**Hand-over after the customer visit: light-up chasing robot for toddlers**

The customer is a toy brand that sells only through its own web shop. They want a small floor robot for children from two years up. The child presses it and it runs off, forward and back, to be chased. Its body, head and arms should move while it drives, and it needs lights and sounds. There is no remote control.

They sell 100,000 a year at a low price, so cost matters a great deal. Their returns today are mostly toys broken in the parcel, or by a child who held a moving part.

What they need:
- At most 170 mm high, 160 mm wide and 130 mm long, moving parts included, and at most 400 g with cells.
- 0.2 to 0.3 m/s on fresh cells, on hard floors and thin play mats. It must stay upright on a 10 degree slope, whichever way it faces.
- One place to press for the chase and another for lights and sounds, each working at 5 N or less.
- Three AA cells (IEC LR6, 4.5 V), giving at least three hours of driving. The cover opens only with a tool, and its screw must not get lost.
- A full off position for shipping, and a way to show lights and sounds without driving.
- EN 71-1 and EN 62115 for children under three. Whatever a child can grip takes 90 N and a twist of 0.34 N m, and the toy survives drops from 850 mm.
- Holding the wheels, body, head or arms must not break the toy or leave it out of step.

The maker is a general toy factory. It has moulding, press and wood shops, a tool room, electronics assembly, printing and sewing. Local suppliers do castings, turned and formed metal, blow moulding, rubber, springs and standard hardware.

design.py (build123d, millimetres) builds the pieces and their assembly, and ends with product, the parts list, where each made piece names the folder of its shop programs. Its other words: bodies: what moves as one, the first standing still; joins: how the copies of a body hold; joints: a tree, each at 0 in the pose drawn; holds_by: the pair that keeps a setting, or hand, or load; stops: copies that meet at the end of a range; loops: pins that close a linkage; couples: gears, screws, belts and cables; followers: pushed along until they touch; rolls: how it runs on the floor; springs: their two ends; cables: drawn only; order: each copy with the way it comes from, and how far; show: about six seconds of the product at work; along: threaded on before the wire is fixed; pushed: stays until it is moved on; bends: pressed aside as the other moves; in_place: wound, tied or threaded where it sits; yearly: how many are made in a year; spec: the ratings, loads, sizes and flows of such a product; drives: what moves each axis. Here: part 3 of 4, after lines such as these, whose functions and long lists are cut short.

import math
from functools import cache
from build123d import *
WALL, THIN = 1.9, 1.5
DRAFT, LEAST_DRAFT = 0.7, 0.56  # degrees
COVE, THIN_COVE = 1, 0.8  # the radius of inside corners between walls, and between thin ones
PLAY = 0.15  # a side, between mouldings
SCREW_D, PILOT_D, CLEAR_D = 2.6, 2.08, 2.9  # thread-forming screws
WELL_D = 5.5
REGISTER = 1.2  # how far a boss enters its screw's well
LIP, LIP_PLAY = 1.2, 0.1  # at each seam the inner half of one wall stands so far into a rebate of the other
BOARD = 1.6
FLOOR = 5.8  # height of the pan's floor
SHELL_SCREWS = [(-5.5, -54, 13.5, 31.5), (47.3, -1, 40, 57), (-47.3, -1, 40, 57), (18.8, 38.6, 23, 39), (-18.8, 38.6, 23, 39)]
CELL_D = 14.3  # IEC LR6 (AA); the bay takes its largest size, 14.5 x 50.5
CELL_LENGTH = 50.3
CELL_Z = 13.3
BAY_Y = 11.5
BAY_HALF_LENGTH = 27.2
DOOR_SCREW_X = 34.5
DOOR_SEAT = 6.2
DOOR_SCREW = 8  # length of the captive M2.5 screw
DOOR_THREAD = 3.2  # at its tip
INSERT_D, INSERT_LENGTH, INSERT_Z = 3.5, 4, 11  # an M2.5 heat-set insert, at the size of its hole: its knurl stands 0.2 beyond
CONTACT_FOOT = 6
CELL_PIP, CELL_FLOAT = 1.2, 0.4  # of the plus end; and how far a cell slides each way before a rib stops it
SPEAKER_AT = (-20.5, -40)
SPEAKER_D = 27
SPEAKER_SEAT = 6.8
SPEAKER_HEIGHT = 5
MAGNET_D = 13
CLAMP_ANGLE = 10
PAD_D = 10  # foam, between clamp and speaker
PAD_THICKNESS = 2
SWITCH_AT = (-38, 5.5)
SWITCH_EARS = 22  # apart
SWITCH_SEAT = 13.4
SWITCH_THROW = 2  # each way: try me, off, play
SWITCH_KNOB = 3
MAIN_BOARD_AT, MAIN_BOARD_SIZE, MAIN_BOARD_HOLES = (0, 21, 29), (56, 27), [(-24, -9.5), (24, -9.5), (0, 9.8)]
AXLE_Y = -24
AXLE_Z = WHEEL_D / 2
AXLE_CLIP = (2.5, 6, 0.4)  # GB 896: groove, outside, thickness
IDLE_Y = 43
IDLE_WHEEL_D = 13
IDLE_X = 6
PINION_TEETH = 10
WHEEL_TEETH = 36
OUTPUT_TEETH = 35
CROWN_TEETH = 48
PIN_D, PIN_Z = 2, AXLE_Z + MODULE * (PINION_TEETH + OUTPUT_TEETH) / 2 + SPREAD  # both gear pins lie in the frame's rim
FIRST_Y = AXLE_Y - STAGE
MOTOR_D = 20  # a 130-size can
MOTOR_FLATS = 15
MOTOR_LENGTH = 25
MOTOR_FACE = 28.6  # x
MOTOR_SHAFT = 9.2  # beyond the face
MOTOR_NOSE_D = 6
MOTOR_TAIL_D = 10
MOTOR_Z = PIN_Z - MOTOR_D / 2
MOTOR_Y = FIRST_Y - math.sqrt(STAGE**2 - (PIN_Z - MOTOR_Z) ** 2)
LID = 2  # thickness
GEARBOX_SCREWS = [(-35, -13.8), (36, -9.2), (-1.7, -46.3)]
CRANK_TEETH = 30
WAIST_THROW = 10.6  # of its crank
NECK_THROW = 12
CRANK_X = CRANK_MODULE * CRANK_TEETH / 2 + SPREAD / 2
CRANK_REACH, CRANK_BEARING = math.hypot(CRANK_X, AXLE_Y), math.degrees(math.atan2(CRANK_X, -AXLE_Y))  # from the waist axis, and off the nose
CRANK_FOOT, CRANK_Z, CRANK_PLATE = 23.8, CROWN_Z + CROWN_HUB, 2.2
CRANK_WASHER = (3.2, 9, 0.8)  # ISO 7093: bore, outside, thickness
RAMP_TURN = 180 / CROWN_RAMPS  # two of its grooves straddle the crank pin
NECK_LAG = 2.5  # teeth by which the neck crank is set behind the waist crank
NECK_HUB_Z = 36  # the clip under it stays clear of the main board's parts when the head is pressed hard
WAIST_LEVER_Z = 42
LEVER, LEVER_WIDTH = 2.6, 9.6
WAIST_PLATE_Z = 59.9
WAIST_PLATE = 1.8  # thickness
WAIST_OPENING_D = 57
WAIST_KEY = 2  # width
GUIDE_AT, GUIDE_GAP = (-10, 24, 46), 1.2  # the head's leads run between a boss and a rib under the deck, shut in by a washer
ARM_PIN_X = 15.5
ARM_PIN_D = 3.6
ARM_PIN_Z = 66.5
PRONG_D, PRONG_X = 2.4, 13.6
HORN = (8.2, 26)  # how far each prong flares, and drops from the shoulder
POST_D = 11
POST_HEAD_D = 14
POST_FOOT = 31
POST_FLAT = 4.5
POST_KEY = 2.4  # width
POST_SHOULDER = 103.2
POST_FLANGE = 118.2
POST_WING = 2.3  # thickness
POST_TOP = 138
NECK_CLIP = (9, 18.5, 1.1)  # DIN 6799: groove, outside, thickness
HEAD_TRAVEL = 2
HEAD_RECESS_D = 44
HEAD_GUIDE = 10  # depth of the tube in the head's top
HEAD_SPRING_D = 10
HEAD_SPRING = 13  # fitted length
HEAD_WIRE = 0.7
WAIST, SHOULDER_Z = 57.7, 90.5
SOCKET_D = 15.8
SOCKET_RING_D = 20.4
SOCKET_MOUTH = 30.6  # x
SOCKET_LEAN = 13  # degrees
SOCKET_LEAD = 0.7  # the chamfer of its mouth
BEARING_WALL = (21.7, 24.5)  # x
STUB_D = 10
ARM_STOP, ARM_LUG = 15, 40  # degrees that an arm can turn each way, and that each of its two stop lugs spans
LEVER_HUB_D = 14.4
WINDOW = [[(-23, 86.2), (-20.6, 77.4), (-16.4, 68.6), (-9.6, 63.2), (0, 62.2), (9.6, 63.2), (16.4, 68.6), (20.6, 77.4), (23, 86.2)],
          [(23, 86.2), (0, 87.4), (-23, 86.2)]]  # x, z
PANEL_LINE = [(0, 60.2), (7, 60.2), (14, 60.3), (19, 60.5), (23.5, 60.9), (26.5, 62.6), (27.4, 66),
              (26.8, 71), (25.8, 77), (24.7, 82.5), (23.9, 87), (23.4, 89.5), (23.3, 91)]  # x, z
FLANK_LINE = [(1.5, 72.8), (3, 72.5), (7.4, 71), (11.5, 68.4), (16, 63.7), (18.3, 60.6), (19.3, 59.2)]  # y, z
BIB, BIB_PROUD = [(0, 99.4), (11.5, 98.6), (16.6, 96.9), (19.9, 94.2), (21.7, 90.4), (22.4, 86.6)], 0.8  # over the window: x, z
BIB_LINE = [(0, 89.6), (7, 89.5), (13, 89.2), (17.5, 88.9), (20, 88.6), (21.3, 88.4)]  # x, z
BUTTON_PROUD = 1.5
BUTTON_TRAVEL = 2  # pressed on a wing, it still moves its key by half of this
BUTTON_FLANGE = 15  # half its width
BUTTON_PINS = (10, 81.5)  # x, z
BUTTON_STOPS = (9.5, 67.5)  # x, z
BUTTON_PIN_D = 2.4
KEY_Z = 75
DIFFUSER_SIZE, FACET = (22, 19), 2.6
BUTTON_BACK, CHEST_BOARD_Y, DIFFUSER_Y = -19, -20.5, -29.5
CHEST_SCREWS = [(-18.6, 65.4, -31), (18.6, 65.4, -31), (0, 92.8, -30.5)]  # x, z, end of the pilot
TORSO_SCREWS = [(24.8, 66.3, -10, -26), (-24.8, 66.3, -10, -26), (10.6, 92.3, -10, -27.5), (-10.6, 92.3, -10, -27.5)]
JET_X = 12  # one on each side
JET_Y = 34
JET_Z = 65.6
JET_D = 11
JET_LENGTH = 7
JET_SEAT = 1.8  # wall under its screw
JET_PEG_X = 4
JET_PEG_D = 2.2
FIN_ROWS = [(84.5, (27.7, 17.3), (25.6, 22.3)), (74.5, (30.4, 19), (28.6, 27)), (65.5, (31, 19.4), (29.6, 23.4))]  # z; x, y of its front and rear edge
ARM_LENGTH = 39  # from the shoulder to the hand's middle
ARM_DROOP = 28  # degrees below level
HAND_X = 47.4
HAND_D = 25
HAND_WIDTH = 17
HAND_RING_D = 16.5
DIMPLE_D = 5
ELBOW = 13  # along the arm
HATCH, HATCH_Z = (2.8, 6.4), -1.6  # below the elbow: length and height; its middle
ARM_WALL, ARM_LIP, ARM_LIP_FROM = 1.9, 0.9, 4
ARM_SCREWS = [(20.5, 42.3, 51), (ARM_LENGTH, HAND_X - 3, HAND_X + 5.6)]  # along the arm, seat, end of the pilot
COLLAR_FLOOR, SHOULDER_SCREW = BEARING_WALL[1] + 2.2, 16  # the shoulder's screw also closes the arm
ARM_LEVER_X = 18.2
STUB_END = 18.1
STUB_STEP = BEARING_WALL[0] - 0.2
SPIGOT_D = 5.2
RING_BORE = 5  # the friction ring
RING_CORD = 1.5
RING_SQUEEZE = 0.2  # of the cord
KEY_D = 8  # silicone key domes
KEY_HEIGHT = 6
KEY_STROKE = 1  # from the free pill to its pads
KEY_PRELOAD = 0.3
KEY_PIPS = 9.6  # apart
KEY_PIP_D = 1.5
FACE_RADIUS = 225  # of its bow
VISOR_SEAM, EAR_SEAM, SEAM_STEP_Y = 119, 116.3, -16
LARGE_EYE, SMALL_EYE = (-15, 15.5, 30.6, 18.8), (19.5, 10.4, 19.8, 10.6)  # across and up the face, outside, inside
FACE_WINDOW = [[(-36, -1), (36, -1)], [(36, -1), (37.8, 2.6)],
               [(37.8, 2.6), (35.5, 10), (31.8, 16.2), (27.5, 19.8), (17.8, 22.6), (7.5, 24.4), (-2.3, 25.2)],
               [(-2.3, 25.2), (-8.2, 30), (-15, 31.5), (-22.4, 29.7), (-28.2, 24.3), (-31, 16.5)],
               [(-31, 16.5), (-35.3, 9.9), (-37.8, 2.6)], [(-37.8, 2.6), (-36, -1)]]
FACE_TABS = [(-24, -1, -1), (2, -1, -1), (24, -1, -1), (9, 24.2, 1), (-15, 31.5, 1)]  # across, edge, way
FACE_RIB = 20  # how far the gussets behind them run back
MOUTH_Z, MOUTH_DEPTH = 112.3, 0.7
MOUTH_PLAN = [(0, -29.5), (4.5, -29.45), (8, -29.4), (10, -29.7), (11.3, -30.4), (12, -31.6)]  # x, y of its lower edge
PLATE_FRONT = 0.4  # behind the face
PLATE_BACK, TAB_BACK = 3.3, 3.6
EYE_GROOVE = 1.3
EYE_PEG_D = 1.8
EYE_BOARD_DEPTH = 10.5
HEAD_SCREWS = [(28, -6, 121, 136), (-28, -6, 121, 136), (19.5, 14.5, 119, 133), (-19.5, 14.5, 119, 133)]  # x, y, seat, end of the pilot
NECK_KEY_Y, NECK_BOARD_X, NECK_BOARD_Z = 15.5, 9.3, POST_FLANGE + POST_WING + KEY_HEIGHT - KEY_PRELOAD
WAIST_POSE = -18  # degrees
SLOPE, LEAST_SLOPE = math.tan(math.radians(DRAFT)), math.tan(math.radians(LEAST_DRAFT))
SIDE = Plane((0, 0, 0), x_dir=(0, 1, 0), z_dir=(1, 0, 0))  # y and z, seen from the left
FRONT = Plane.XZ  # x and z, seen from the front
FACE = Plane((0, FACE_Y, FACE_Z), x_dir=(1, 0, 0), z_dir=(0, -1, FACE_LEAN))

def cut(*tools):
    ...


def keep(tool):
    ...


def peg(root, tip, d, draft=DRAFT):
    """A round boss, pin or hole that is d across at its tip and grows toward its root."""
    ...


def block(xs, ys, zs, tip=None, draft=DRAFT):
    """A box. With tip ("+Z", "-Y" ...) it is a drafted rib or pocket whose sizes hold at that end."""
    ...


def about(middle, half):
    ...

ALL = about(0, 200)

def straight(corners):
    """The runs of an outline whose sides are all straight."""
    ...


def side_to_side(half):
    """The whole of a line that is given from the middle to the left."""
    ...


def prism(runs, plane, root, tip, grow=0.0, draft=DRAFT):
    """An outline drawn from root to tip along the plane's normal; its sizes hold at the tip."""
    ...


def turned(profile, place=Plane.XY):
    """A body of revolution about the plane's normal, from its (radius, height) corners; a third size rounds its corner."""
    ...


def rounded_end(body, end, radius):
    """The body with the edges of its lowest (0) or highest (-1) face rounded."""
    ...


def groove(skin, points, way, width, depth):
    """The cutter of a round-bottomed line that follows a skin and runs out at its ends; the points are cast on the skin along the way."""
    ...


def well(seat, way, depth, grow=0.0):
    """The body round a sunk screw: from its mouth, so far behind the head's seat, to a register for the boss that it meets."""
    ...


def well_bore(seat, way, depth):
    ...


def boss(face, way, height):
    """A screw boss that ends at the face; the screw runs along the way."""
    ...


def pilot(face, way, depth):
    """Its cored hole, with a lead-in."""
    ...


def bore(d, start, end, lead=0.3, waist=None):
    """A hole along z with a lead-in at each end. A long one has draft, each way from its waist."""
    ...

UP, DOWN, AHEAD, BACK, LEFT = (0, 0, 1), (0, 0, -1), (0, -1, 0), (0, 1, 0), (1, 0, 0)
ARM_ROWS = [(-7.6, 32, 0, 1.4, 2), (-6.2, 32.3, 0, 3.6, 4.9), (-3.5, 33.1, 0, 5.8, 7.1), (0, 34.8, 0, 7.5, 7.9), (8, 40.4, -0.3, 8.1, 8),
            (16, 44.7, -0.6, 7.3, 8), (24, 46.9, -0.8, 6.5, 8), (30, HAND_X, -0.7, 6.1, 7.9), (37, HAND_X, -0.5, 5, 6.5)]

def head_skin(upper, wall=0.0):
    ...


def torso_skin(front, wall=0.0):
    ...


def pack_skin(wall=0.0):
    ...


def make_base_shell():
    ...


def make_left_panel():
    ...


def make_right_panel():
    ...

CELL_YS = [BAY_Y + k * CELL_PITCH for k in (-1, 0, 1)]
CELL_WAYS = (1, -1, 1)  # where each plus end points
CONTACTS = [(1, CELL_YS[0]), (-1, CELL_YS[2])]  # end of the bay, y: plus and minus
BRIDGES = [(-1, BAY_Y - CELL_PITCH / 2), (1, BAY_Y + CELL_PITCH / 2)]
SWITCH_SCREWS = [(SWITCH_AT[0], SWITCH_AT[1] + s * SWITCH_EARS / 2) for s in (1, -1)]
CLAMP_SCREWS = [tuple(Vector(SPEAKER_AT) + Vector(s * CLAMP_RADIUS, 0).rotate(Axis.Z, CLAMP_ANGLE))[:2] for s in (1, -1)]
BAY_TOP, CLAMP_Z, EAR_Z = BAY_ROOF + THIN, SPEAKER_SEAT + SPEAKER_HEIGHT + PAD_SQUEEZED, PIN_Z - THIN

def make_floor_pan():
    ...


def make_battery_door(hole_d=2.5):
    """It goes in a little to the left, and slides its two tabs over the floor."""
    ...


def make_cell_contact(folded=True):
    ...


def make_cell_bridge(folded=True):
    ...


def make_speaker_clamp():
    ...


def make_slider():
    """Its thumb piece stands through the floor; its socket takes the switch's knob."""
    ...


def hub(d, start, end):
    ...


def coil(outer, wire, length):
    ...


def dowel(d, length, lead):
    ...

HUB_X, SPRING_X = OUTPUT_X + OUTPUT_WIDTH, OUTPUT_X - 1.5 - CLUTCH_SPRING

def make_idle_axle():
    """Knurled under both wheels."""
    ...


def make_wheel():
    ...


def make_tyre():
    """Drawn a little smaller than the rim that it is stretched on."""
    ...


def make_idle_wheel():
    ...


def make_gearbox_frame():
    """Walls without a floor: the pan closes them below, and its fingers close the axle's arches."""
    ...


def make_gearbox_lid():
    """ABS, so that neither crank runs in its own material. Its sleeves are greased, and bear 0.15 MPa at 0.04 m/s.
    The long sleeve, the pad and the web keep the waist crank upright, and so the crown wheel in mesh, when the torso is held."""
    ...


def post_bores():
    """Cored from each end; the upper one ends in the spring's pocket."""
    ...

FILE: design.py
def make_neck_post():
    """Its shoulder rests on the torso. The head slides on it, keyed below the flange and guided again at the top; its leads are laid into the notch."""
    r, head, wing = POST_D / 2, POST_HEAD_D / 2, POST_FLANGE + POST_WING
    groove_z, groove_r = NECK_HUB_Z - NECK_CLIP[2] - 0.05, NECK_CLIP[0] / 2
    with BuildPart() as post:
        add(turned([(0, POST_FOOT), (r - 0.5, POST_FOOT), (r, POST_FOOT + 0.5), (r, groove_z - 0.02),
                    (groove_r, groove_z), (groove_r, NECK_HUB_Z), (r, NECK_HUB_Z + 0.02), (r, POST_SHOULDER),
                    (head, POST_SHOULDER + 0.04), (head, POST_FLANGE), (head + 1.6, POST_FLANGE + 0.04),
                    (head + 1.6, wing - 0.04), (head, wing), (head, POST_TOP - 0.5), (head - 0.45, POST_TOP - 0.02), (0, POST_TOP + 0.05)]))
        add(block(about(0, POST_KEY / 2), about(0, head + 1), (POST_SHOULDER + HEAD_TRAVEL + 1, POST_FLANGE + 1)))
        add(block(about(0, 2.8), (head - 1, NECK_KEY_Y + 3), (POST_FLANGE + 0.3, wing)))  # this wing meets the neck key
        cut(*post_bores())
        cut(*(block((s * (POST_FLAT + 0.02), s * 9), ALL, (POST_FOOT - 1, WAIST_LEVER_Z - 0.15)) for s in (1, -1)))
        cut(block((0, 9), about(0, 1.4), (wing + 1.5, POST_TOP + 1), "-X", 2))
    return post.part


def make_head_spring():
    return coil(HEAD_SPRING_D, HEAD_WIRE, HEAD_SPRING)


# ---------------------------------------------------------------- torso
def shoulder_plane(side):
    return Plane((0, 0, SHOULDER_Z), x_dir=BACK, z_dir=(side, 0, 0))


def socket_mouth(side):
    lean = math.radians(SOCKET_LEAN)
    return Plane((side * SOCKET_MOUTH, 0, SHOULDER_Z), x_dir=BACK, z_dir=(side * math.cos(lean), 0, math.sin(lean)))


def shoulder_ring(side):
    r, hole = SOCKET_RING_D / 2, SOCKET_D / 2
    return turned([(0, -SOCKET_LEAD), (hole - 0.3, -SOCKET_LEAD), (hole + SOCKET_LEAD, 0), (r - 0.8, -0.05), (r, -0.7),
                   (r + 0.6, -3), (r + 0.9, -11), (0, -11)], socket_mouth(side))


def torso_span(front, wall=0.0):
    """One side of the seam, above the waist."""
    s, rise = -1 if front else 1, 60 * LEAST_SLOPE
    return block(about(0, 80), (0 if not wall else -2 * s, s * 60), (WAIST + wall + rise, 130), "-Y" if front else "+Y", LEAST_DRAFT)


def torso_room(front, *more):
    """What is hollow in a half of the torso: it opens to both shoulders, past the walls that bear the arms."""
    s, inner, outer = -1 if front else 1, *BEARING_WALL
    tip, shelf, r = "+Y" if front else "-Y", SHOULDER_Z - SOCKET_D / 2 - 0.1, LEVER_HUB_D / 2 + 0.4
    with BuildPart(mode=Mode.PRIVATE) as room:
        add([torso_skin(front, WALL), *more])
        keep(torso_span(front, WALL - 0.1))
        for side in (1, -1):
            add(turned([(0, 14), (r, 14), (r, inner + 1), (SOCKET_D / 2, inner + 1), (SOCKET_D / 2, 40), (0, 40)], shoulder_plane(side)))
            cut(block((side * inner, side * outer), (-s * 3, s * 32), (shelf - 1, 110), tip, LEAST_DRAFT))
            # a shelf ties it to the socket
            cut(block((side * inner, side * 40), (-s * 3, s * 32), (shelf - 1.6, shelf), tip, LEAST_DRAFT))
    return room.part


def lugs(radius, xs, angle):
    """Two sectors about the x axis, one above it and one below."""
    section_ = Face(Wire.make_polygon([(x, 0, r) for x, r in ((xs[0], 2), (xs[1], 2), (xs[1], radius), (xs[0], radius))]))
    return [Rot(middle - angle / 2, 0, 0) * Solid.revolve(section_, angle, Axis.X) for middle in (0, 180)]

def torso_openings():
    """At each shoulder the stub's bearing, and two notches in the seam whose ends stop the arm; then neck and waist."""
    walls = [(s * (BEARING_WALL[0] - 0.3), s * (BEARING_WALL[1] + 0.3)) for s in (1, -1)]
    stubs = [peg((a, 0, SHOULDER_Z), (b, 0, SHOULDER_Z), STUB_D + 2 * PLAY, 0) for a, b in walls]
    notches = [Pos(0, 0, SHOULDER_Z) * notch for xs in walls for notch in lugs(SOCKET_D / 2 - 0.05, xs, ARM_LUG + 2 * ARM_STOP)]
    return *stubs, *notches, peg((0, 0, 98), (0, 0, 110), POST_D + 2 * PLAY, 0), peg((0, 0, WAIST - 1), (0, 0, WAIST_PLATE_Z + 0.1), WAIST_OPENING_D, 0)


def torso_lips(play=0.0):
    """The back's lips, down the flanks and over the shoulders."""
    runs = [block((s * (x0 - play), s * (x1 + play)), (-LIP - 2 * play, 0.5), (z0 - play, z1 + play))
            for s in (1, -1) for x0, x1, z0, z1 in ((26, 45, WAIST_PLATE_Z + 0.5, 78), (POST_D / 2 + 2, 19, 98, 110))]
    return [torso_skin(True, (WALL + LIP_PLAY) / 2 - play) & run for run in runs]


def window(grow=0.0):
    """The chest window, drawn forward from the seam: the button comes in this way."""
    return prism(WINDOW, FRONT, -1, 45, grow - 0.1, LEAST_DRAFT)


def make_torso_front():
    skin, raised, plate_top = torso_skin(True), Pos(0, -BIB_PROUD, BIB_PROUD / 2) * torso_skin(True), WAIST_PLATE_Z + WAIST_PLATE
    brim = side_to_side(BIB)
    with BuildPart() as room:
        add(torso_room(True))
        cut(*(boss((x, seat - THIN, z), AHEAD, 30) for x, z, seat, _ in TORSO_SCREWS))
        cut(*(boss((x, CHEST_BOARD_Y, z), AHEAD, 20) for x, z, _ in CHEST_SCREWS))
        cut(*(block((s * CHEST_SCREWS[1][0], s * TORSO_SCREWS[0][0]), (CHEST_BOARD_Y - 0.3, -40), about(65.8, 1.5), "+Y") for s in (1, -1)))
        cut(*(block(about(x, 0.6), (seat - THIN - REGISTER - 0.3, -40), (plate_top + 0.12, z), "+Y", LEAST_DRAFT)
              for x, z, seat, _ in TORSO_SCREWS[:2]))  # these hold the waist plate down
    with BuildPart() as half:
        add([skin, shoulder_ring(1), shoulder_ring(-1)])
        keep(torso_span(True))
        add(raised & prism([brim, [brim[-1], brim[0]]], FRONT, 12, 45, -0.3, LEAST_DRAFT))
        for surface, line, width in ((skin, PANEL_LINE, 0.8), (raised, BIB_LINE, 0.6)):
            cut(groove(surface, [(x, -60, z) for x, z in side_to_side(line)], BACK, width, 0.2))
        cut(room.part)
        cut(*torso_lips(LIP_PLAY))
        cut(*torso_openings())
        cut(window())
        cut(*(pilot((x, seat - THIN, z), AHEAD, seat - THIN - end) for x, z, seat, end in TORSO_SCREWS))
        cut(*(pilot((x, CHEST_BOARD_Y, z), AHEAD, CHEST_BOARD_Y - end) for x, z, end in CHEST_SCREWS))
    return half.part


def fin(side):
    """A wing of two facets on the backpack's side."""
    rims = [Wire.make_polygon([(side * x, y, z) for x, y in (front, rear, (21, rear[1] + 0.4), (21, front[1] - 0.4))]) for z, front, rear in FIN_ROWS]
    return Solid.make_loft(rims, ruled=True)


def make_torso_back():
    jets, plate_top = [(s * JET_X, JET_Z) for s in (1, -1)], WAIST_PLATE_Z + WAIST_PLATE
    with BuildPart() as room:
        add(torso_room(False, pack_skin(WALL)))
        cut(*(peg((x, 50, z), (x, JET_Y - JET_SEAT, z), JET_D + 3.4) for x, z in jets))
        add([peg((x, 10, z), (x, JET_Y - JET_SEAT, z), WELL_D + 1) for x, z in jets])
        for x, z, *_ in TORSO_SCREWS:  # webs tie the wells to the wall
            cut(block(about(x, 3.8), (14, 50), (z, 110), "-Y") if z > SHOULDER_Z else block((x, 2 * x), (14, 50), about(z, 3.8), "-Y"))
        # keys the waist plate
        cut(block(about(0, WAIST_KEY / 2), (WAIST_OPENING_D / 2 + 0.35, 45), (WAIST + 1, plate_top + 1), "-Y", LEAST_DRAFT))
        cut(block(about(0, WAIST_KEY / 2 + 2), (WAIST_OPENING_D / 2 - 1.5, 45), (plate_top + 0.12, plate_top + 1.4), "-Y", LEAST_DRAFT))
    with BuildPart() as outside:
        add([torso_skin(False), pack_skin(), shoulder_ring(1), shoulder_ring(-1)])
        add([fin(1), fin(-1), *(peg((x, 20, z), (x, JET_Y, z), JET_D + 0.3, 2) for x, z in jets)])
        keep(torso_span(False))
        add(torso_lips())
        cut(*(groove(torso_skin(False), [(s * 60, y, z) for y, z in FLANK_LINE], (-s, 0, 0), 0.8, 0.15) for s in (1, -1)))
    with BuildPart() as half:
        add(outside.part)
        cut(room.part - [well((x, seat, z), AHEAD, 55) for x, z, seat, _ in TORSO_SCREWS])
        add([well((x, seat, z), AHEAD, 1 - seat) for x, z, seat, _ in TORSO_SCREWS])
        cut(*torso_openings())
        cut(*(well_bore((x, seat, z), AHEAD, 55) for x, z, seat, _ in TORSO_SCREWS))
        cut(*(peg((x, 50, z), (x, JET_Y, z), JET_D + 0.3, 2) for x, z in jets))
        cut(*(peg((x, JET_Y - 3, z), (x, JET_Y + 1, z), CLEAR_D, 0) for x, z in jets))
        cut(*(peg((x + s * JET_PEG_X, JET_Y - 0.9, z), (x + s * JET_PEG_X, JET_Y + 1, z), JET_PEG_D + 0.1, 0) for x, z in jets for s in (1, -1)))
    return half.part


def make_jet():
    """A nozzle under the backpack, screwed on from inside."""
    r = JET_D / 2
    with BuildPart() as jet:
        add(turned([(0, 0), (r, 0), (r - 0.15, JET_LENGTH - 1.5), (r - 0.6, JET_LENGTH - 0.3), (r - 1.1, JET_LENGTH),
                    (r - 1.6, JET_LENGTH - 0.3), (r - 1.7, 3), (2.4, 3), (2.3, JET_LENGTH - 1.2), (1.5, JET_LENGTH - 0.4), (0, JET_LENGTH - 0.3)]))
        add([peg((s * JET_PEG_X, 0, 1), (s * JET_PEG_X, 0, -0.8), JET_PEG_D, 0) for s in (1, -1)])
        cut(pilot((0, 0, 0), UP, JET_LENGTH - 1.25))
    return jet.part


def make_chest_button():
    """A bowed cap that stands proud of the chest; its flange lies behind the wall above and below."""
    outer, inner, behind = torso_skin(True), torso_skin(True, WALL), 1.3
    pins = [(s * BUTTON_PINS[0], BUTTON_PINS[1]) for s in (1, -1)]
    with BuildPart() as room:
        add(Pos(0, -BUTTON_PROUD, 0) * torso_skin(True, THIN) & window(-1.6))
        cut(*(peg((x, -40, z), (x, DIFFUSER_Y, z), BUTTON_PIN_D + 1) for x, z in pins))
    with BuildPart() as button:
        add(Pos(0, -BUTTON_PROUD, 0) * outer & window(-0.3))
        add(Pos(0, 0.1, 0) * inner & window(1) & block(about(0, BUTTON_FLANGE), ALL, ALL))
        cut(Pos(0, behind + 0.1, 0) * inner - [peg((x, -40, z), (x, DIFFUSER_Y, z), BUTTON_PIN_D + 1) for x, z in pins])
        cut(room.part)
        cut(block(ALL, (BUTTON_BACK, 0), ALL))
        add([turned([(0, 0.5), (BUTTON_PIN_D / 2, 0.5), (BUTTON_PIN_D / 2, -THIN),
                     (BUTTON_PIN_D / 2 - 0.15, DIFFUSER_Y - CHEST_BOARD_Y + BUTTON_TRAVEL), (0, DIFFUSER_Y - CHEST_BOARD_Y + BUTTON_TRAVEL)],
                    Plane((x, DIFFUSER_Y, z), z_dir=AHEAD)) for x, z in pins])  # these carry the diffuser and stop on the board
        for s in (1, -1):  # and these stop its lower half
            x, z = s * BUTTON_STOPS[0], BUTTON_STOPS[1]
            add(peg((x, -45, z), (x, CHEST_BOARD_Y - BUTTON_TRAVEL, z), BUTTON_PIN_D - 0.3) & Pos(0, 0.7 - BUTTON_PROUD, 0) * outer)
    return button.part


def make_diffuser():
    """A faceted plate on the button's pins; the peg on its back presses the chest key."""
    width, height = DIFFUSER_SIZE
    pins = [(s * BUTTON_PINS[0], BUTTON_PINS[1] - KEY_Z) for s in (1, -1)]
    corners = [(-width / 2, 0), (-width / 4, -height / 2), (width / 4, -height / 2),
               (width / 2, 0), (width / 4, height / 2), (-width / 4, height / 2)]
    with BuildPart() as diffuser:
        with BuildSketch():
            Polygon(*corners, align=None)
            for x, y in pins:
                SlotCenterPoint((x * 0.7, y * 0.7), (x, y), BUTTON_PIN_D + 2.6)
            with Locations(*pins):
                Circle((BUTTON_PIN_D + 0.08) / 2, mode=Mode.SUBTRACT)
        extrude(amount=-THIN)
        facet = Solid.make_loft([Wire.make_polygon([Vector(r, 0, z).rotate(Axis.Z, 90 * k) for k in range(4)])
                                 for r, z in ((FACET * 0.68, -0.1), (0.2, 0.6))], ruled=True)
        grid = [Vector(i * FACET, j * FACET).rotate(Axis.Z, 45) for i in range(-4, 5) for j in range(-4, 5)]
        add([Pos(p) * facet for p in grid if abs(p.Y) < height / 2 - 1.9 and abs(p.X) + abs(p.Y) * width / height / 2 < width / 2 - 1.7])
        add(hub(4.2, -1, DIFFUSER_Y - CHEST_BOARD_Y + KEY_HEIGHT - KEY_PRELOAD))
    return diffuser.part


# ---------------------------------------------------------------- arms: the left one, about its shoulder, with the hand toward -y
HAND = Plane((HAND_X, -ARM_LENGTH, 0), x_dir=UP, z_dir=LEFT)


def arm_section(row, wall=0.0):
    along, x, z, half_width, half_height = row
    return Wire.make_ellipse(half_width - wall * 1.25, half_height - wall, Plane((x, -along, z), x_dir=LEFT, z_dir=AHEAD))


def inside_seam(grow=0.0):
    """All that lies on the body's side of the arm's seam."""
    seam = [(ARM_ROWS[0][1] - 0.5, 30), *((x, -along) for along, x, *_ in ARM_ROWS[1:8])]
    return prism([seam, [seam[-1], (HAND_X, -80)], [(HAND_X, -80), (0, -80)], [(0, -80), (0, 30)], [(0, 30), seam[0]]],
                 Plane.XY, -40, 40, grow, draft=0)


def drum():
    r, w, ring = HAND_D / 2, HAND_WIDTH / 2, HAND_RING_D / 2
    rim = [(ring, w - 0.25), (ring + 1.3, w), (r - 1.6, w - 1), (r - 0.5, w - 4)]
    with BuildPart(mode=Mode.PRIVATE) as hand:
        with BuildSketch(Plane(HAND.origin, x_dir=DOWN, z_dir=AHEAD)):
            with BuildLine():
                Spline(*rim, (r, 0), *((x, -z) for x, z in rim[::-1]))
                for s in (1, -1):
                    ThreePointArc((ring, s * (w - 0.25)), (ring - 1.1, s * (w - 0.85)), (ring - 2.2, s * (w - 0.75)))
                    TangentArc((0, s * (w - 0.1)), (ring - 2.2, s * (w - 0.75)), tangent=(1, 0))
                Line((0, w - 0.1), (0, 0.1 - w))
            make_face()
        revolve(axis=Axis(HAND.origin, LEFT))
    return hand.part


def arm_plug(wall):
    """The outline of arm and hand at their seam, so far inside the skin, from the shoulder's axis on."""
    upper, lower = ([(-along, z + s * (half_height - wall)) for along, _, z, _, half_height in ARM_ROWS[3:]] for s in (1, -1))
    strip = prism([upper, [upper[-1], lower[-1]], lower[::-1], [lower[0], upper[0]]], SIDE, 30, 55, draft=0)
    return strip + peg((30, -ARM_LENGTH, 0), (55, -ARM_LENGTH, 0), HAND_D - 2 * wall, 0)


@cache
def arm_half(inner):
    skin = Solid.make_loft([arm_section(row) for row in ARM_ROWS])
    r, w = HAND_D / 2 - ARM_WALL, HAND_WIDTH / 2 - 2.4
    screws = [((seat, -along, 0), end) for along, seat, end in ARM_SCREWS]
    with BuildPart() as room:
        add(Solid.make_loft([arm_section(row, ARM_WALL) for row in [(-5.6, 32.4, 0, 3.6, 4.6), *ARM_ROWS[2:]]]))
        add(turned([(0, -w), (r - 1.6, -w), (r - 0.5, 2 - w), (r, 0), (r - 0.5, w - 2), (r - 1.6, w), (0, w)], HAND))
        if inner:
            add(peg((45, 0, 0), (COLLAR_FLOOR, 0, 0), SOCKET_D - 5, 1))
            cut(*(well(seat, LEFT, 12) for seat, _ in screws))
        else:
            cut(*(boss(Vector(seat) + (THIN, 0, 0), LEFT, 14) for seat, _ in screws), boss((COLLAR_FLOOR, 0, 0), LEFT, 20))
    with BuildPart() as half:
        add([skin, drum()])
        if inner:
            collar_r, stub_r, spigot_r, face = SOCKET_D / 2 - 0.22, STUB_D / 2, SPIGOT_D / 2, BEARING_WALL[1] + 0.25
            add(turned([(0, STUB_END), (spigot_r - 0.3, STUB_END), (spigot_r - 0.02, STUB_END + 0.4), (spigot_r + 0.02, STUB_STEP),
                        (stub_r - 0.02, STUB_STEP), (stub_r + 0.02, face), (collar_r - 0.3, face),
                        (collar_r, face + 0.3), (collar_r + 0.1, 34), (0, 34)], SIDE))  # stub and collar both bear
            add([Rot(-ARM_DROOP, 0, 0) * lug for lug in lugs(collar_r - 0.1, (BEARING_WALL[0] + 0.1, face + 0.5), ARM_LUG)])
            keep(inside_seam())
        else:
            cut(inside_seam())
            cut(arm_plug(ARM_WALL / 2 - LIP_PLAY / 2) & inside_seam(ARM_LIP + 2 * LIP_PLAY) & block(ALL, (-99, LIP_PLAY - ARM_LIP_FROM), ALL))
            with BuildSketch(SIDE.offset(45), mode=Mode.PRIVATE) as hatch:
                with Locations((-ELBOW - HATCH[0] / 2, HATCH_Z)):
                    RectangleRounded(HATCH[0] + 0.5, HATCH[1] + 0.5, 1)
                    RectangleRounded(HATCH[0] - 0.5, HATCH[1] - 0.5, 0.5, mode=Mode.SUBTRACT)
            cut(extrude(hatch.sketch, 15, mode=Mode.PRIVATE) - Pos(-0.35, 0, 0) * skin)
        cut(block(ALL, about(-ELBOW, 0.3), ALL) - Solid.make_loft([arm_section(row, 0.25) for row in ARM_ROWS]))  # elbow line
        cut(room.part)
        if inner:
            rim = arm_plug(ARM_WALL / 2 + LIP_PLAY / 2) - arm_plug(ARM_WALL - 0.05)
            add((rim & inside_seam(ARM_LIP) & block(ALL, (-99, -ARM_LIP_FROM), ALL)) - inside_seam(-0.2))
            cut(*(well_bore(seat, LEFT, 12) for seat, _ in screws))
            cut(peg((STUB_END - 1, 0, 0), (COLLAR_FLOOR + 1, 0, 0), CLEAR_D - 0.15, LEAST_DRAFT))
        else:
            add([boss(Vector(seat) + (THIN, 0, 0), LEFT, 4.5) for seat, _ in screws] + [boss((COLLAR_FLOOR, 0, 0), LEFT, 10)])
            cut(pilot((COLLAR_FLOOR, 0, 0), LEFT, 11.5))
            cut(*(pilot(Vector(seat) + (THIN, 0, 0), LEFT, end - seat[0] - THIN) for seat, end in screws))
            cut(peg(HAND.origin + (12, 0, 0), HAND.origin + (w + 0.3, 0, 0), DIMPLE_D - 0.6, 8))
    return half.part


def make_left_arm_inner():
    return arm_half(True)


def make_left_arm_outer():
    return arm_half(False)


def make_right_arm_inner():
    return mirror(arm_half(True), Plane.YZ)


def make_right_arm_outer():
    return mirror(arm_half(False), Plane.YZ)


def inboard_of_lever(depth=0.0):
    """The lever steps in under its hub, clear of the torso's screw well, to the middle of the deck pin's path."""
    face = [(ARM_LEVER_X, 30), (ARM_LEVER_X, -8), (PRONG_X, -15), (PRONG_X, -50)]
    return prism(straight([(-10, 30), *((x + depth, z) for x, z in face), (-10, -50)]), FRONT, -30, 30, draft=0)


def make_arm_lever():
    """It turns the arm through a friction ring on the stub. An arm that was forced meets its stop in the next stroke, and so slips back into place.
    The flared prongs find the deck pin from either stop."""
    drop, apart, face = SHOULDER_Z - ARM_PIN_Z, (ARM_PIN_D + PRONG_D) / 2 + 0.15, STUB_STEP - 0.05
    side = [(3, 0), (3, 11 - drop), (apart + 1.6, 7 - drop), (apart + 1.6, -drop)]
    with BuildPart() as lever:
        with BuildSketch(SIDE.offset(PRONG_X - 1)):
            Polygon(*side[::-1], *((-y, z) for y, z in side), align=None)
            SlotCenterPoint((0, -drop), (0, 3.8 - drop), ARM_PIN_D + 1, mode=Mode.SUBTRACT)
            for s in (1, -1):
                SlotCenterPoint((s * (apart + HORN[0]) / 2, -(drop + HORN[1]) / 2), (s * apart, -drop), PRONG_D)
        extrude(amount=face - PRONG_X + 1)
        keep(inboard_of_lever(LEVER) - inboard_of_lever())
        add(peg((ARM_LEVER_X, 0, 0), (face, 0, 0), LEVER_HUB_D, 0))
        cut(lugs(LEVER_HUB_D, (ARM_LEVER_X - 1, face + 1), ARM_LUG)[0] & block(ALL, ALL, (STUB_D / 2 + 0.8, 99)))
        r, seat, floor = SPIGOT_D / 2 + 0.1, SPIGOT_D / 2 + RING_CORD * (1 - RING_SQUEEZE), STUB_STEP - RING_CORD * 1.3
        cut(turned([(0, STUB_END), (r, STUB_END), (r, floor), (seat, floor), (seat, face - 0.3), (seat + 0.5, face + 0.2), (0, face + 0.2)], SIDE))
    return lever.part


# ---------------------------------------------------------------- head
def below_seam():
    """The seam runs higher round the visor than round the ears."""
    steps = [(-60, 90), (60, 90), (60, EAR_SEAM), (SEAM_STEP_Y + 0.3, EAR_SEAM), (SEAM_STEP_Y - 0.3, VISOR_SEAM), (-60, VISOR_SEAM)]
    return prism(straight(steps), SIDE, -70, 70, draft=0)


def face_window(grow=0.0):
    return prism(FACE_WINDOW, FACE, -8, 3, grow, draft=0)


def behind_face(depth):
    """All that lies more than so deep behind the face, in the face's own axes."""
    arc = [(x, -depth - x * x / (2 * FACE_RADIUS)) for x in (-55, 0, 55)]
    ends = [(x, -20, z) for x, z in (*arc, (55, -40), (-55, -40))]
    rim = Wire([Edge.make_three_point_arc(*ends[:3]), *(Edge.make_line(a, b) for a, b in zip(ends[2:], [*ends[3:], ends[0]]))])
    return Solid.extrude(Face(rim), (0, 70, 0))


def face_ribs(way):
    """Gussets behind the face plate's tabs, which stand up from the jaw (-1) or hang from the brow (1).."""
    ribs = []
    for x, edge, own in FACE_TABS:
        at = FACE.from_local_coords((x, edge + 1.3 * own, -TAB_BACK - 0.15 - (abs(x) + 1) ** 2 / (2 * FACE_RADIUS)))
        if own == way:
            tip, foot = at.Z - 3 * way, at.Z + 15 * way
            slope = [(at.Y - 1, tip - way), (at.Y + 4, tip - way), (at.Y + FACE_RIB + 4, foot + way), (at.Y - 1, foot + way)]
            ribs.append(block(about(x, 0.6), (at.Y + (0.1 if way > 0 else 0.65), at.Y + 30), (tip, foot), "-Z" if way > 0 else "+Z")
                        & prism(straight(slope), SIDE, *about(x, 2), draft=0))
    return ribs


def head_lip(play=0.0):
    """The bottom's lip, from ear to ear round the back."""
    band = Pos(0, 0, LIP + 2 * play) * below_seam() & block(ALL, (SEAM_STEP_Y + 1.5 - play, 99), (EAR_SEAM - 0.5, 130))
    return head_skin(True, (WALL + LIP_PLAY) / 2 - play) & band


def make_head_top():
    stop, r = POST_TOP + HEAD_TRAVEL, POST_HEAD_D / 2 + 0.1
    mouth, lean = stop - HEAD_GUIDE, HEAD_GUIDE * LEAST_SLOPE
    with BuildPart() as room:
        add(head_skin(True, WALL))
        cut(*(boss((x, y, z + THIN), UP, 26) for x, y, z, _ in HEAD_SCREWS))
        fillet(room.edges(Select.NEW), THIN_COVE)
        # This tube guides the head on the post's top, 33 above its other guide
        cut(turned([(r - lean, stop + HEAD_GUIDE), (r + lean, mouth + 0.5), (r + lean + 0.5, mouth),
                    (r + THIN, mouth), (r + THIN + 2 * lean, stop + HEAD_GUIDE)]))
        fillet(room.edges(Select.NEW), THIN_COVE)
        cut(*(Rot(0, 0, a) * block(about(0, r + 0.5), about(0, 0.7), (stop, stop + HEAD_GUIDE), "-Z") for a in (45, -45)))
        cut(*face_ribs(1))
    with BuildPart() as top:
        add(head_skin(True))
        cut(below_seam())
        cut(face_window() - FACE * behind_face(WALL + 1))
        cut(room.part)
        cut(head_lip(LIP_PLAY))
        cut(*(pilot((x, y, z + THIN), UP, end - z - THIN) for x, y, z, end in HEAD_SCREWS))
    return top.part


def make_head_bottom():
    recess, keys = POST_SHOULDER + HEAD_TRAVEL + 0.2, POST_HEAD_D / 2 + 1
    posts = [(s * NECK_BOARD_X, NECK_KEY_Y, NECK_BOARD_Z) for s in (1, -1)]
    lip_line, sleeve = side_to_side(MOUTH_PLAN), hub(POST_HEAD_D + 3.3, recess + 1, POST_FLANGE)
    with BuildPart() as room:
        add(head_skin(False, WALL))
        cut(rounded_end(peg((0, 0, 95), (0, 0, recess + 1.7), HEAD_RECESS_D + 3, 20), -1, THIN_COVE + 1.7))
        fillet(room.edges(Select.NEW), COVE)
        cut(*(well((x, y, z), UP, 22) for x, y, z, _ in HEAD_SCREWS), *(boss(p, DOWN, 22) for p in posts), sleeve)
        fillet(room.edges(Select.NEW).filter_by_position(Axis.Z, recess - 3, EAR_SEAM), THIN_COVE)
        cut(*face_ribs(-1))
        gusset = [(5, 100), (5, POST_FLANGE - 3), (keys + 1, POST_FLANGE - 3), (HEAD_RECESS_D / 2 + 4, recess + 1), (HEAD_RECESS_D / 2 + 4, 100)]
        blade = block((0, 40), about(0, 0.55), (99, POST_FLANGE - 2), "+Z") & prism(straight(gusset), FRONT, -2, 2, draft=0)
        cut(*(Rot(0, 0, 60 * k) * blade for k in range(6)))  # these brace the sleeve on the floor
    with BuildPart() as bottom:
        add(head_skin(False))
        keep(below_seam())
        add(head_lip())
        cut(face_window() - FACE * behind_face(WALL + 1))
        cut(room.part)
        cut(prism([lip_line, [lip_line[-1], lip_line[0]]], Plane.XY, 105, MOUTH_Z, draft=1) - Pos(0, MOUTH_DEPTH, 0) * head_skin(False))
        # inside
        add([well((x, y, z), UP, z - EAR_SEAM + 1) for x, y, z, _ in HEAD_SCREWS] + [boss(p, DOWN, NECK_BOARD_Z - EAR_SEAM + 1) for p in posts])
        add([sleeve, block(about(0, POST_KEY / 2 + 1.6), about(0, keys + 1.6), (recess + 1, POST_FLANGE), "+Z")])
        cut(rounded_end(peg((0, 0, 95), (0, 0, recess), HEAD_RECESS_D, 20), -1, THIN_COVE))
        cut(bore(POST_HEAD_D + 0.2, recess, POST_FLANGE, waist=recess + 0.6),  # it bears at its foot
            block(about(0, POST_KEY / 2 + 0.07), about(0, keys + 0.1), (recess - 1, POST_FLANGE + 1), "-Z", LEAST_DRAFT))
        cut(*(well_bore((x, y, z), UP, 22) for x, y, z, _ in HEAD_SCREWS))
        cut(*(pilot(p, DOWN, NECK_BOARD_Z - recess - 3) for p in posts))
    return bottom.part


def eye_plane(eye):
    """The floor of an eye's groove, in the face's axes; it follows the bow."""
    x, y, *_ = eye
    normal = Vector(x / FACE_RADIUS, 0, 1).normalized()
    return Plane(Vector(x, y, -PLATE_FRONT - x * x / (2 * FACE_RADIUS)) - normal * (EYE_GROOVE + 0.3), x_dir=(1, 0, -x / FACE_RADIUS), z_dir=normal)


def eye_track(eye):
    return (eye[2] + eye[3]) / 4


EYE_LAMPS = [(eye[0] + s * eye_track(eye), eye[1]) for eye in (LARGE_EYE, SMALL_EYE) for s in (-1, 1)]
EYE_FLOOR, EYE_WINDOW = 1.4, 116  # thickness; degrees


def eye_windows(eye):
    """Two arcs of the groove's floor are open, each over a lamp."""
    x, y, outer, inner = eye
    near, far = inner / 2 + 1.1, outer / 2 - 1.4
    section_ = Face(Wire.make_polygon([(near, 0, -9), (far, 0, -9), (far, 0, 3), (near, 0, 3)]))
    return [Pos(x, y) * Rot(0, 0, middle - EYE_WINDOW / 2) * Solid.revolve(section_, EYE_WINDOW, Axis.Z) for middle in (0, 180)]


def make_face_plate():
    """Grooves for the two rings, with the pupils standing in them. Its back is."""
    with BuildPart() as plate:
        add(prism(FACE_WINDOW, Plane.XY, -9, 1, -PLAY, draft=0) & behind_face(PLATE_FRONT))
        cut(behind_face(PLATE_BACK))
        add([block(about(x, 4), (edge - 2 * way, edge + 1.3 * way), ALL) & behind_face(WALL + (0.25 if way > 0 else 0.6))
             for x, edge, way in FACE_TABS])
        cut(behind_face(TAB_BACK))
        for eye in (LARGE_EYE, SMALL_EYE):
            x, y, outer, inner = eye
            place, top = eye_plane(eye), EYE_GROOVE + 0.9
            add(turned([(0, 0), (outer / 2 - 0.3, 0), (outer / 2 - 0.3, -EYE_FLOOR), (0, -EYE_FLOOR)], place))
            cut(turned([(0, 0), (outer / 2 + 0.05, 0), (outer / 2 + 0.2, 4), (0, 4)], place))
            if eye == LARGE_EYE:
                cut(place * Rot(0, 0, 33) * Solid.make_cylinder(outer / 2 + 3, 4, angle=148))  # here the ring runs along the visor's rim
            add(turned([(0, -0.5), (inner / 2 - 0.05, -0.5), (inner / 2 - 0.1, top - 0.5), (inner / 2 - 0.7, top), (0, top + 0.2)], place))
            if eye == LARGE_EYE:
                cut(turned([(0, -3), (inner / 2 - 1.5, -3), (inner / 2 - 1.6, 0.4), (0, 0.4)], place))
            add(boss((x, y, -EYE_BOARD_DEPTH), UP, EYE_BOARD_DEPTH + place.origin.Z + 0.7))
            cut(pilot((x, y, -EYE_BOARD_DEPTH), UP, EYE_BOARD_DEPTH + place.origin.Z + 0.5))
            cut(*(place * peg((0, s * eye_track(eye), -4), (0, s * eye_track(eye), 1), EYE_PEG_D + 0.1, 0) for s in (1, -1)))
            cut(*eye_windows(eye))
    return plate.part


def eye_ring(eye, staked=True):
    """A domed lens. Its two pegs pass through the face plate and are staked behind it."""
    outer, inner, r = eye[2] / 2, eye[3] / 2, EYE_PEG_D / 2
    head, end = 0.7, -EYE_FLOOR - 0.03
    if staked:
        pin = [(0, 0.5), (r, 0.5), (r, end), (r + 0.5, end), (r + 0.5, end - head), (0, end - head)]
    else:
        pin = [(0, 0.5), (r, 0.5), (r, end - head * (1 + 0.5 / r) ** 2), (0, end - head * (1 + 0.5 / r) ** 2)]
    with BuildPart() as ring:
        with BuildSketch(Plane.XZ):
            with BuildLine():
                Polyline((inner + 0.03, EYE_GROOVE), (inner, 0), (outer - 0.05, 0), (outer, EYE_GROOVE + 0.3))
                ThreePointArc((outer, EYE_GROOVE + 0.3), ((outer + inner) / 2, EYE_GROOVE + 0.6), (inner + 0.03, EYE_GROOVE))
            make_face()
        revolve(axis=Axis.Z)
        add([turned(pin, Plane((0, s * eye_track(eye), 0))) for s in (1, -1)])
    return ring.part


def make_large_ring():
    return eye_ring(LARGE_EYE)


def make_small_ring():
    return eye_ring(SMALL_EYE)


# ---------------------------------------------------------------- boards, bare
CHEST_BOARD_PLAN = [(-21.5, -12.6), (21.5, -12.6), (21.5, -3), (16.5, 9.5), (4, 12.5), (4, 21), (-4, 21), (-4, 12.5), (-16.5, 9.5), (-21.5, -3)]
EYE_BOARD_PLAN = [(-30, 6), (29.5, 6), (29.5, 13.5), (10, 20.5), (-28.5, 20.5), (-30, 19)]
NECK_BOARD_PLAN = [(-12.5, -5), (12.5, -5), (12.5, 4), (8, 8), (-8, 8), (-12.5, 4)]
# No two plugs of the main board are alike: JST EH 2, PH 3, PH 2, ZH 2, SH 4 and SH 3. The other boards have soldered leads
SOCKET_PITCHES, WIRE_PITCH = {"cells": 2.5, "slider": 2, "motor": 2, "speaker": 1.5, "chest": 1, "head": 1}, 2.4
SOCKETS = {"cells": (21, -1.5), "slider": (-24, 0), "motor": (10, -9.6), "speaker": (-18, -9), "chest": (7.5, 8.9), "head": (-11.5, 8.9)}  # pin 1
WIRE_PADS = {"chest": (-2.4, -8), "neck": (-5.4, 5.8), "to eyes": (3, 5.8), "eye": (2, 9)}  # pin 1
PIP_HOLES = [(s * KEY_PIPS / 2, 0, KEY_PIP_D) for s in (1, -1)]
TIE_Y, TIE_SPAN, TIE_HOLE_D = 8.2, 6.4, 2.8  # a cable tie holds the chest's leads to their board


def rectangle(width, height):
    return [(-width / 2, -height / 2), (width / 2, -height / 2), (width / 2, height / 2), (-width / 2, height / 2)]


BOARDS = {  # outline, and holes as x, y, d
    "main": (rectangle(*MAIN_BOARD_SIZE), [(x, y, CLEAR_D) for x, y in MAIN_BOARD_HOLES]),
    "chest": (CHEST_BOARD_PLAN, [(x, z - KEY_Z, CLEAR_D) for x, z, _ in CHEST_SCREWS]
              + PIP_HOLES + [(s * TIE_SPAN / 2, TIE_Y, TIE_HOLE_D) for s in (1, -1)]),
    "neck": (NECK_BOARD_PLAN, [(s * NECK_BOARD_X, 0, CLEAR_D) for s in (1, -1)] + PIP_HOLES),
    "eye": (EYE_BOARD_PLAN, [(x, y, CLEAR_D) for x, y, *_ in (LARGE_EYE, SMALL_EYE)]),
}


def board(name):
    corners, holes = BOARDS[name]
    with BuildPart() as plate:
        with BuildSketch():
            Polygon(*corners, align=None)
            for x, y, d in holes:
                with Locations((x, y)):
                    Circle(d / 2, mode=Mode.SUBTRACT)
        extrude(amount=BOARD)
    return plate.part


def make_main_board():
    return board("main")


def make_chest_board():
    return board("chest")


def make_neck_board():
    return board("neck")


def make_eye_board():
    return board("eye")


# ---------------------------------------------------------------- bought parts
def cross_recess(top):
    return [Rot(0, 0, a) * block(about(0, 1.2), about(0, 0.3), (top - 1.1, top + 1)) for a in (0, 90)]


def make_screw(length):
    r = SCREW_D / 2
    with BuildPart() as screw:
        add(turned([(0, -length), (0.25, -length), (r, 2.08 - length), (r, 0), (2.45, 0), (2.45, 1.25), (1.65, 2.16), (0, 2.16)]))
        cut(*cross_recess(2.16))
    return screw.part


def make_door_screw():
    with BuildPart() as screw:
        tip, neck = -DOOR_SCREW, DOOR_THREAD - DOOR_SCREW
        add(turned([(0, tip), (0.95, tip), (1.25, tip + 0.3), (1.25, neck), (0.95, neck), (0.95, 0), (2.5, 0), (2.5, 0.94), (1.45, 2.1), (0, 2.1)]))
        cut(*cross_recess(2.1))
    return screw.part


def make_insert():
    with BuildPart() as insert:
        add(turned([(1.25, 0), (INSERT_D / 2, 0), (INSERT_D / 2, -INSERT_LENGTH), (1.25, -INSERT_LENGTH)]))
    return insert.part


def make_friction_ring():
    with BuildPart() as ring:
        Torus((RING_BORE + RING_CORD) / 2, RING_CORD / 2)
    return ring.part


def make_foam_pad():
    with BuildPart() as pad_:
        add(peg((0, 0, 0), (0, 0, -PAD_THICKNESS), PAD_D, 0))
    return pad_.part


def make_cable_tie():
    """Drawn tight round the board and its three leads, with its tail cut off."""
    with BuildPart() as tie:
        add([block(about(0, TIE_SPAN / 2 + 0.5), about(0, 1.25), (-1.9, BOARD + 1)),
             block((-TIE_SPAN / 2 - 2.6, 1.4 - TIE_SPAN / 2), about(0, 2.2), (-3.6, 0))])
        cut(block(about(0, TIE_SPAN / 2 - 0.5), ALL, (0, BOARD)), block((1.4 - TIE_SPAN / 2, TIE_SPAN / 2 - 0.5), ALL, (-0.9, 1)))
    return tie.part


def make_washer(hole=3.2, outside=7, thickness=0.5):
    return coil(outside, (outside - hole) / 2, thickness)

def make_clip(groove_d, outside, thickness):
    r = groove_d / 2
    mouth = [(0, 0.85 * r), (0.53 * r, 0.85 * r), (outside / 2 + 0.2, 1.02 * r)]
    with BuildPart() as clip:
        with BuildSketch():
            Circle(outside / 2)
            Circle(r, mode=Mode.SUBTRACT)
            Polygon(*((x, -y) for x, y in mouth), *mouth[::-1], align=None, mode=Mode.SUBTRACT)
        extrude(amount=thickness)
    return clip.part


def make_cell():
    r, shoulder = CELL_D / 2, CELL_LENGTH - CELL_PIP
    with BuildPart() as cell:
        add(turned([(0, 0), (r - 0.4, 0), (r, 0.5), (r, shoulder - 0.5),
                    (r - 0.4, shoulder), (2.55, shoulder), (2.55, CELL_LENGTH), (0, CELL_LENGTH)]))
    return cell.part


MOTOR_TAGS = [(7.4, s * 3, -MOTOR_LENGTH - 1.8) for s in (1, -1)]


def make_motor():
    with BuildPart() as motor:
        with BuildSketch():
            Circle(MOTOR_D / 2)
            Rectangle(MOTOR_D, MOTOR_FLATS, mode=Mode.INTERSECT)
        extrude(amount=-MOTOR_LENGTH)
        add([peg((0, 0, 0), (0, 0, 1.6), MOTOR_NOSE_D, 0), peg((0, 0, 0), (0, 0, -MOTOR_LENGTH - 2), MOTOR_TAIL_D, 0)])
        add([block(about(x, 0.9), about(y, 0.15), (z, 1 - MOTOR_LENGTH)) for x, y, z in MOTOR_TAGS])
        cut(peg((0, 0, 2), (0, 0, -MOTOR_LENGTH - 1), PIN_D + 0.06, 0))
    return motor.part


def make_motor_rotor():
    return dowel(PIN_D, MOTOR_LENGTH + 0.9 + MOTOR_SHAFT, 0.2)


SPEAKER_TAGS = [(s * 2.5, 9.5, 3.4) for s in (1, -1)]


def make_speaker():
    r = SPEAKER_D / 2
    with BuildPart() as speaker:
        add(turned([(0, 0.6), (r - 1.6, 0.6), (r - 1.5, 0), (r, 0), (r, 1.8), (r - 2, 2),
                    (MAGNET_D / 2, 3), (MAGNET_D / 2, SPEAKER_HEIGHT), (0, SPEAKER_HEIGHT)]))
        add([block(about(x, 1), about(y, 1), (1.5, z)) for x, y, z in SPEAKER_TAGS])
    return speaker.part


SWITCH_TAGS = [(0, y, 9) for y in (-4, 0, 4)]


def make_switch():
    with BuildPart() as switch:
        with BuildSketch():
            SlotCenterToCenter(SWITCH_EARS, 5.6, rotation=90)
            with GridLocations(0, SWITCH_EARS, 1, 2):
                Circle(CLEAR_D / 2, mode=Mode.SUBTRACT)
        extrude(amount=0.5)
        add([block(about(0, 3.5), about(0, 7.5), (0, 6.5)), *(block(about(x, 0.8), about(y, 0.2), (6, z)) for x, y, z in SWITCH_TAGS)])
        cut(block(about(0, 2.55), about(0, 3 + SWITCH_THROW), (0.5, 3.1)),
            block(about(0, SWITCH_KNOB / 2 + 0.05), about(0, SWITCH_KNOB / 2 + SWITCH_THROW + 0.1), (-1, 1)))
    return switch.part


def make_switch_knob():
    with BuildPart() as knob:
        add([block(about(0, 2.5), about(0, 3), (0.55, 3.05)), block(*[about(0, SWITCH_KNOB / 2)] * 2, (-5, 1))])
    return knob.part


def make_key():
    r = KEY_D / 2
    with BuildPart() as key:
        with BuildSketch():
            SlotOverall(KEY_PIPS + 3, KEY_D)
        extrude(amount=0.8)
        add(turned([(0, 0.5), (r - 0.2, 0.5), (r - 0.6, 3.6), (2.9, 4), (0, 4)]))
        cut(peg((0, 0, -1), (0, 0, KEY_HEIGHT), 5.1, 0))
        add([peg((x, y, 0.4), (x, y, -BOARD - 0.8), d + 0.06, 0) for x, y, d in PIP_HOLES])
    return key.part


def make_key_plunger():
    """The carbon pill is its lower face."""
    with BuildPart() as plunger:
        add(peg((0, 0, KEY_STROKE), (0, 0, KEY_HEIGHT), 5, 0))
        cut(peg((0, 0, KEY_HEIGHT - 3), (0, 0, KEY_HEIGHT + 1), 2.6, 0))
    return plunger.part


# ---------------------------------------------------------------- the linkage at one turn of the waist crank
def lever_angle(crank_angle, throw=WAIST_THROW):
    """A crank's angle counts from the line on which it lies from the waist axis."""
    a = math.radians(crank_angle)
    return math.degrees(math.atan2(throw * math.sin(a), CRANK_REACH + throw * math.cos(a)))


def neck_crank_angle(waist_crank_angle):
    return -waist_crank_angle - NECK_LAG * 360 / CRANK_TEETH


def arm_angle(waist):
    """How far the left arm drops, and the right one rises."""
    return math.degrees(math.asin(-ARM_PIN_X * math.sin(math.radians(waist)) / (SHOULDER_Z - ARM_PIN_Z)))


def meshed(angle, teeth, other_teeth, direction):
    """The angle of the wheel that lies in that direction from one with a tooth at this angle."""
    return direction + 180 + (180 - (angle - direction) * teeth) / other_teeth


CRANK_POSE = WAIST_POSE + math.degrees(math.asin(CRANK_REACH * math.sin(math.radians(WAIST_POSE)) / WAIST_THROW))
NECK_POSE, ARM_POSE = lever_angle(neck_crank_angle(CRANK_POSE), NECK_THROW), arm_angle(WAIST_POSE)
CRANK_TURNS = {1: CRANK_POSE + CRANK_BEARING - 90, -1: neck_crank_angle(CRANK_POSE) - CRANK_BEARING - 90}
SECOND_TURN = 90 + (180 - (CRANK_TURNS[1] + RAMP_TURN) * CROWN_TEETH) / PINION_TEETH
AXLE_TURN = meshed(SECOND_TURN, PINION_TEETH, OUTPUT_TEETH, -90)
FIRST_TURN = meshed(SECOND_TURN, WHEEL_TEETH, PINION_TEETH, 180)
ROTOR_TURN = meshed(FIRST_TURN, WHEEL_TEETH, PINION_TEETH, math.degrees(math.atan2(MOTOR_Z - PIN_Z, MOTOR_Y - FIRST_Y)))


# ---------------------------------------------------------------- places
def across_at(x, y, z, turn=0.0, side=1):
    """For a piece whose own z lies across the robot."""
    return Plane((x, y, z), x_dir=BACK, z_dir=(side, 0, 0)).location * Rot(0, 0, turn)


def on_axle(x, side=1):
    return across_at(side * x, AXLE_Y, AXLE_Z, AXLE_TURN, side)


def driven(seat, way):
    """For a screw that is driven along the way."""
    return Plane(seat, z_dir=-Vector(way)).location


def in_bay(end, y):
    return Plane((end * BAY_HALF_LENGTH, y, CONTACT_FOOT), x_dir=(0, -end, 0), z_dir=(-end, 0, 0)).location


TORSO, HEAD = Rot(0, 0, WAIST_POSE), Rot(0, 0, NECK_POSE)
IN_FACE = HEAD * FACE.location
SHOULDERS = {s: TORSO * Pos(0, 0, SHOULDER_Z) * Rot(s * ARM_POSE, 0, 0) for s in (1, -1)}
ARMS = {s: place * Rot(ARM_DROOP, 0, 0) for s, place in SHOULDERS.items()}
CRANKS = {s: Pos(s * CRANK_X, AXLE_Y) * Rot(0, 0, turn) for s, turn in CRANK_TURNS.items()}
MOTOR = across_at(MOTOR_FACE, MOTOR_Y, MOTOR_Z, 90)
SPEAKER, SWITCH = Pos(*SPEAKER_AT, SPEAKER_SEAT) * Rot(0, 0, CLAMP_ANGLE), Pos(*SWITCH_AT, SWITCH_SEAT)
CLAMP = SPEAKER * Pos(0, 0, CLAMP_Z - SPEAKER_SEAT)
MAIN_BOARD = Pos(MAIN_BOARD_AT)
CHEST_BOARD = TORSO * Pos(0, CHEST_BOARD_Y + BOARD, KEY_Z) * FRONT.location
NECK_BOARD = HEAD * Pos(0, NECK_KEY_Y, NECK_BOARD_Z + BOARD) * Rot(0, 180, 0)
EYE_BOARD = IN_FACE * Pos(0, 0, -EYE_BOARD_DEPTH - BOARD)
AXLE_CLIP_AT = on_axle(SPRING_X - AXLE_CLIP[2])
UNDER_CRANKS = [place * Pos(0, 0, CRANK_FOOT - CRANK_WASHER[2]) for place in CRANKS.values()]
GUIDE = Pos(GUIDE_AT) * Pos(0, 0, -CRANK_WASHER[2])

if __name__ == "__main__":
    short_screw, screw, long_screw, shoulder_screw = make_screw(7), make_screw(8), make_screw(10), make_screw(SHOULDER_SCREW)
    wheel, tyre, idle_wheel, arm_lever, jet = make_wheel(), make_tyre(), make_idle_wheel(), make_arm_lever(), make_jet()
    cell, cell_contact, cell_bridge = make_cell(), make_cell_contact(), make_cell_bridge()
    key, plunger, washer, friction_ring = make_key(), make_key_plunger(), make_washer(), make_friction_ring()
    wide_washer = make_washer(*CRANK_WASHER)
    assembly = Compound(children=[
        Location() * make_floor_pan(),  # Floor pan-1
        Location() * make_base_shell(),  # Base shell-1
        Location() * make_left_panel(),  # Left panel-1
        Location() * make_right_panel(),  # Right panel-1
        *[driven((x, y, seat), UP) * screw for x, y, seat, _ in SHELL_SCREWS],  # Base screw
        Location() * make_battery_door(),  # Battery door-1
        driven((DOOR_SCREW_X, BAY_Y, DOOR_SEAT), UP) * make_door_screw(),  # Door screw-1
        Pos(DOOR_SCREW_X, BAY_Y, INSERT_Z + INSERT_LENGTH) * make_insert(),  # Door insert-1
        *[across_at(-way * CELL_LENGTH / 2, y, CELL_Z, 0, way) * cell for y, way in zip(CELL_YS, CELL_WAYS)],  # Cell
        *[in_bay(end, y) * cell_contact for end, y in CONTACTS],  # Cell contact
        *[in_bay(end, y) * cell_bridge for end, y in BRIDGES],  # Cell bridge
        SPEAKER * make_speaker(),  # Speaker-1
        CLAMP * make_speaker_clamp(),  # Speaker clamp-1
        CLAMP * make_foam_pad(),  # Foam pad-1
        *[driven((x, y, CLAMP_Z + THIN), DOWN) * short_screw for x, y in CLAMP_SCREWS],  # Clamp screw
        Pos(*SWITCH_AT, FLOOR + 0.03) * make_slider(),  # Slider-1
        SWITCH * make_switch(),  # Slide switch-1
        SWITCH * make_switch_knob(),  # Switch knob-1
        *[driven((x, y, SWITCH_SEAT + 0.5), DOWN) * short_screw for x, y in SWITCH_SCREWS],  # Switch screw
        MAIN_BOARD * make_main_board(),  # Main board-1
        *[MAIN_BOARD * driven((x, y, BOARD), DOWN) * short_screw for x, y in MAIN_BOARD_HOLES],  # Main board screw
        across_at(0, IDLE_Y, IDLE_WHEEL_D / 2) * make_idle_axle(),  # Idle axle-1
        *[across_at(s * IDLE_X, IDLE_Y, IDLE_WHEEL_D / 2, 0, s) * idle_wheel for s in (1, -1)],  # Idle wheel
        Location() * make_gearbox_frame(),  # Gearbox frame-1
        Location() * make_gearbox_lid(),  # Gearbox lid-1
        *[driven((x, y, PIN_Z + LID), DOWN) * long_screw for x, y in GEARBOX_SCREWS],  # Gearbox screw
        MOTOR * make_motor(),  # Motor-1
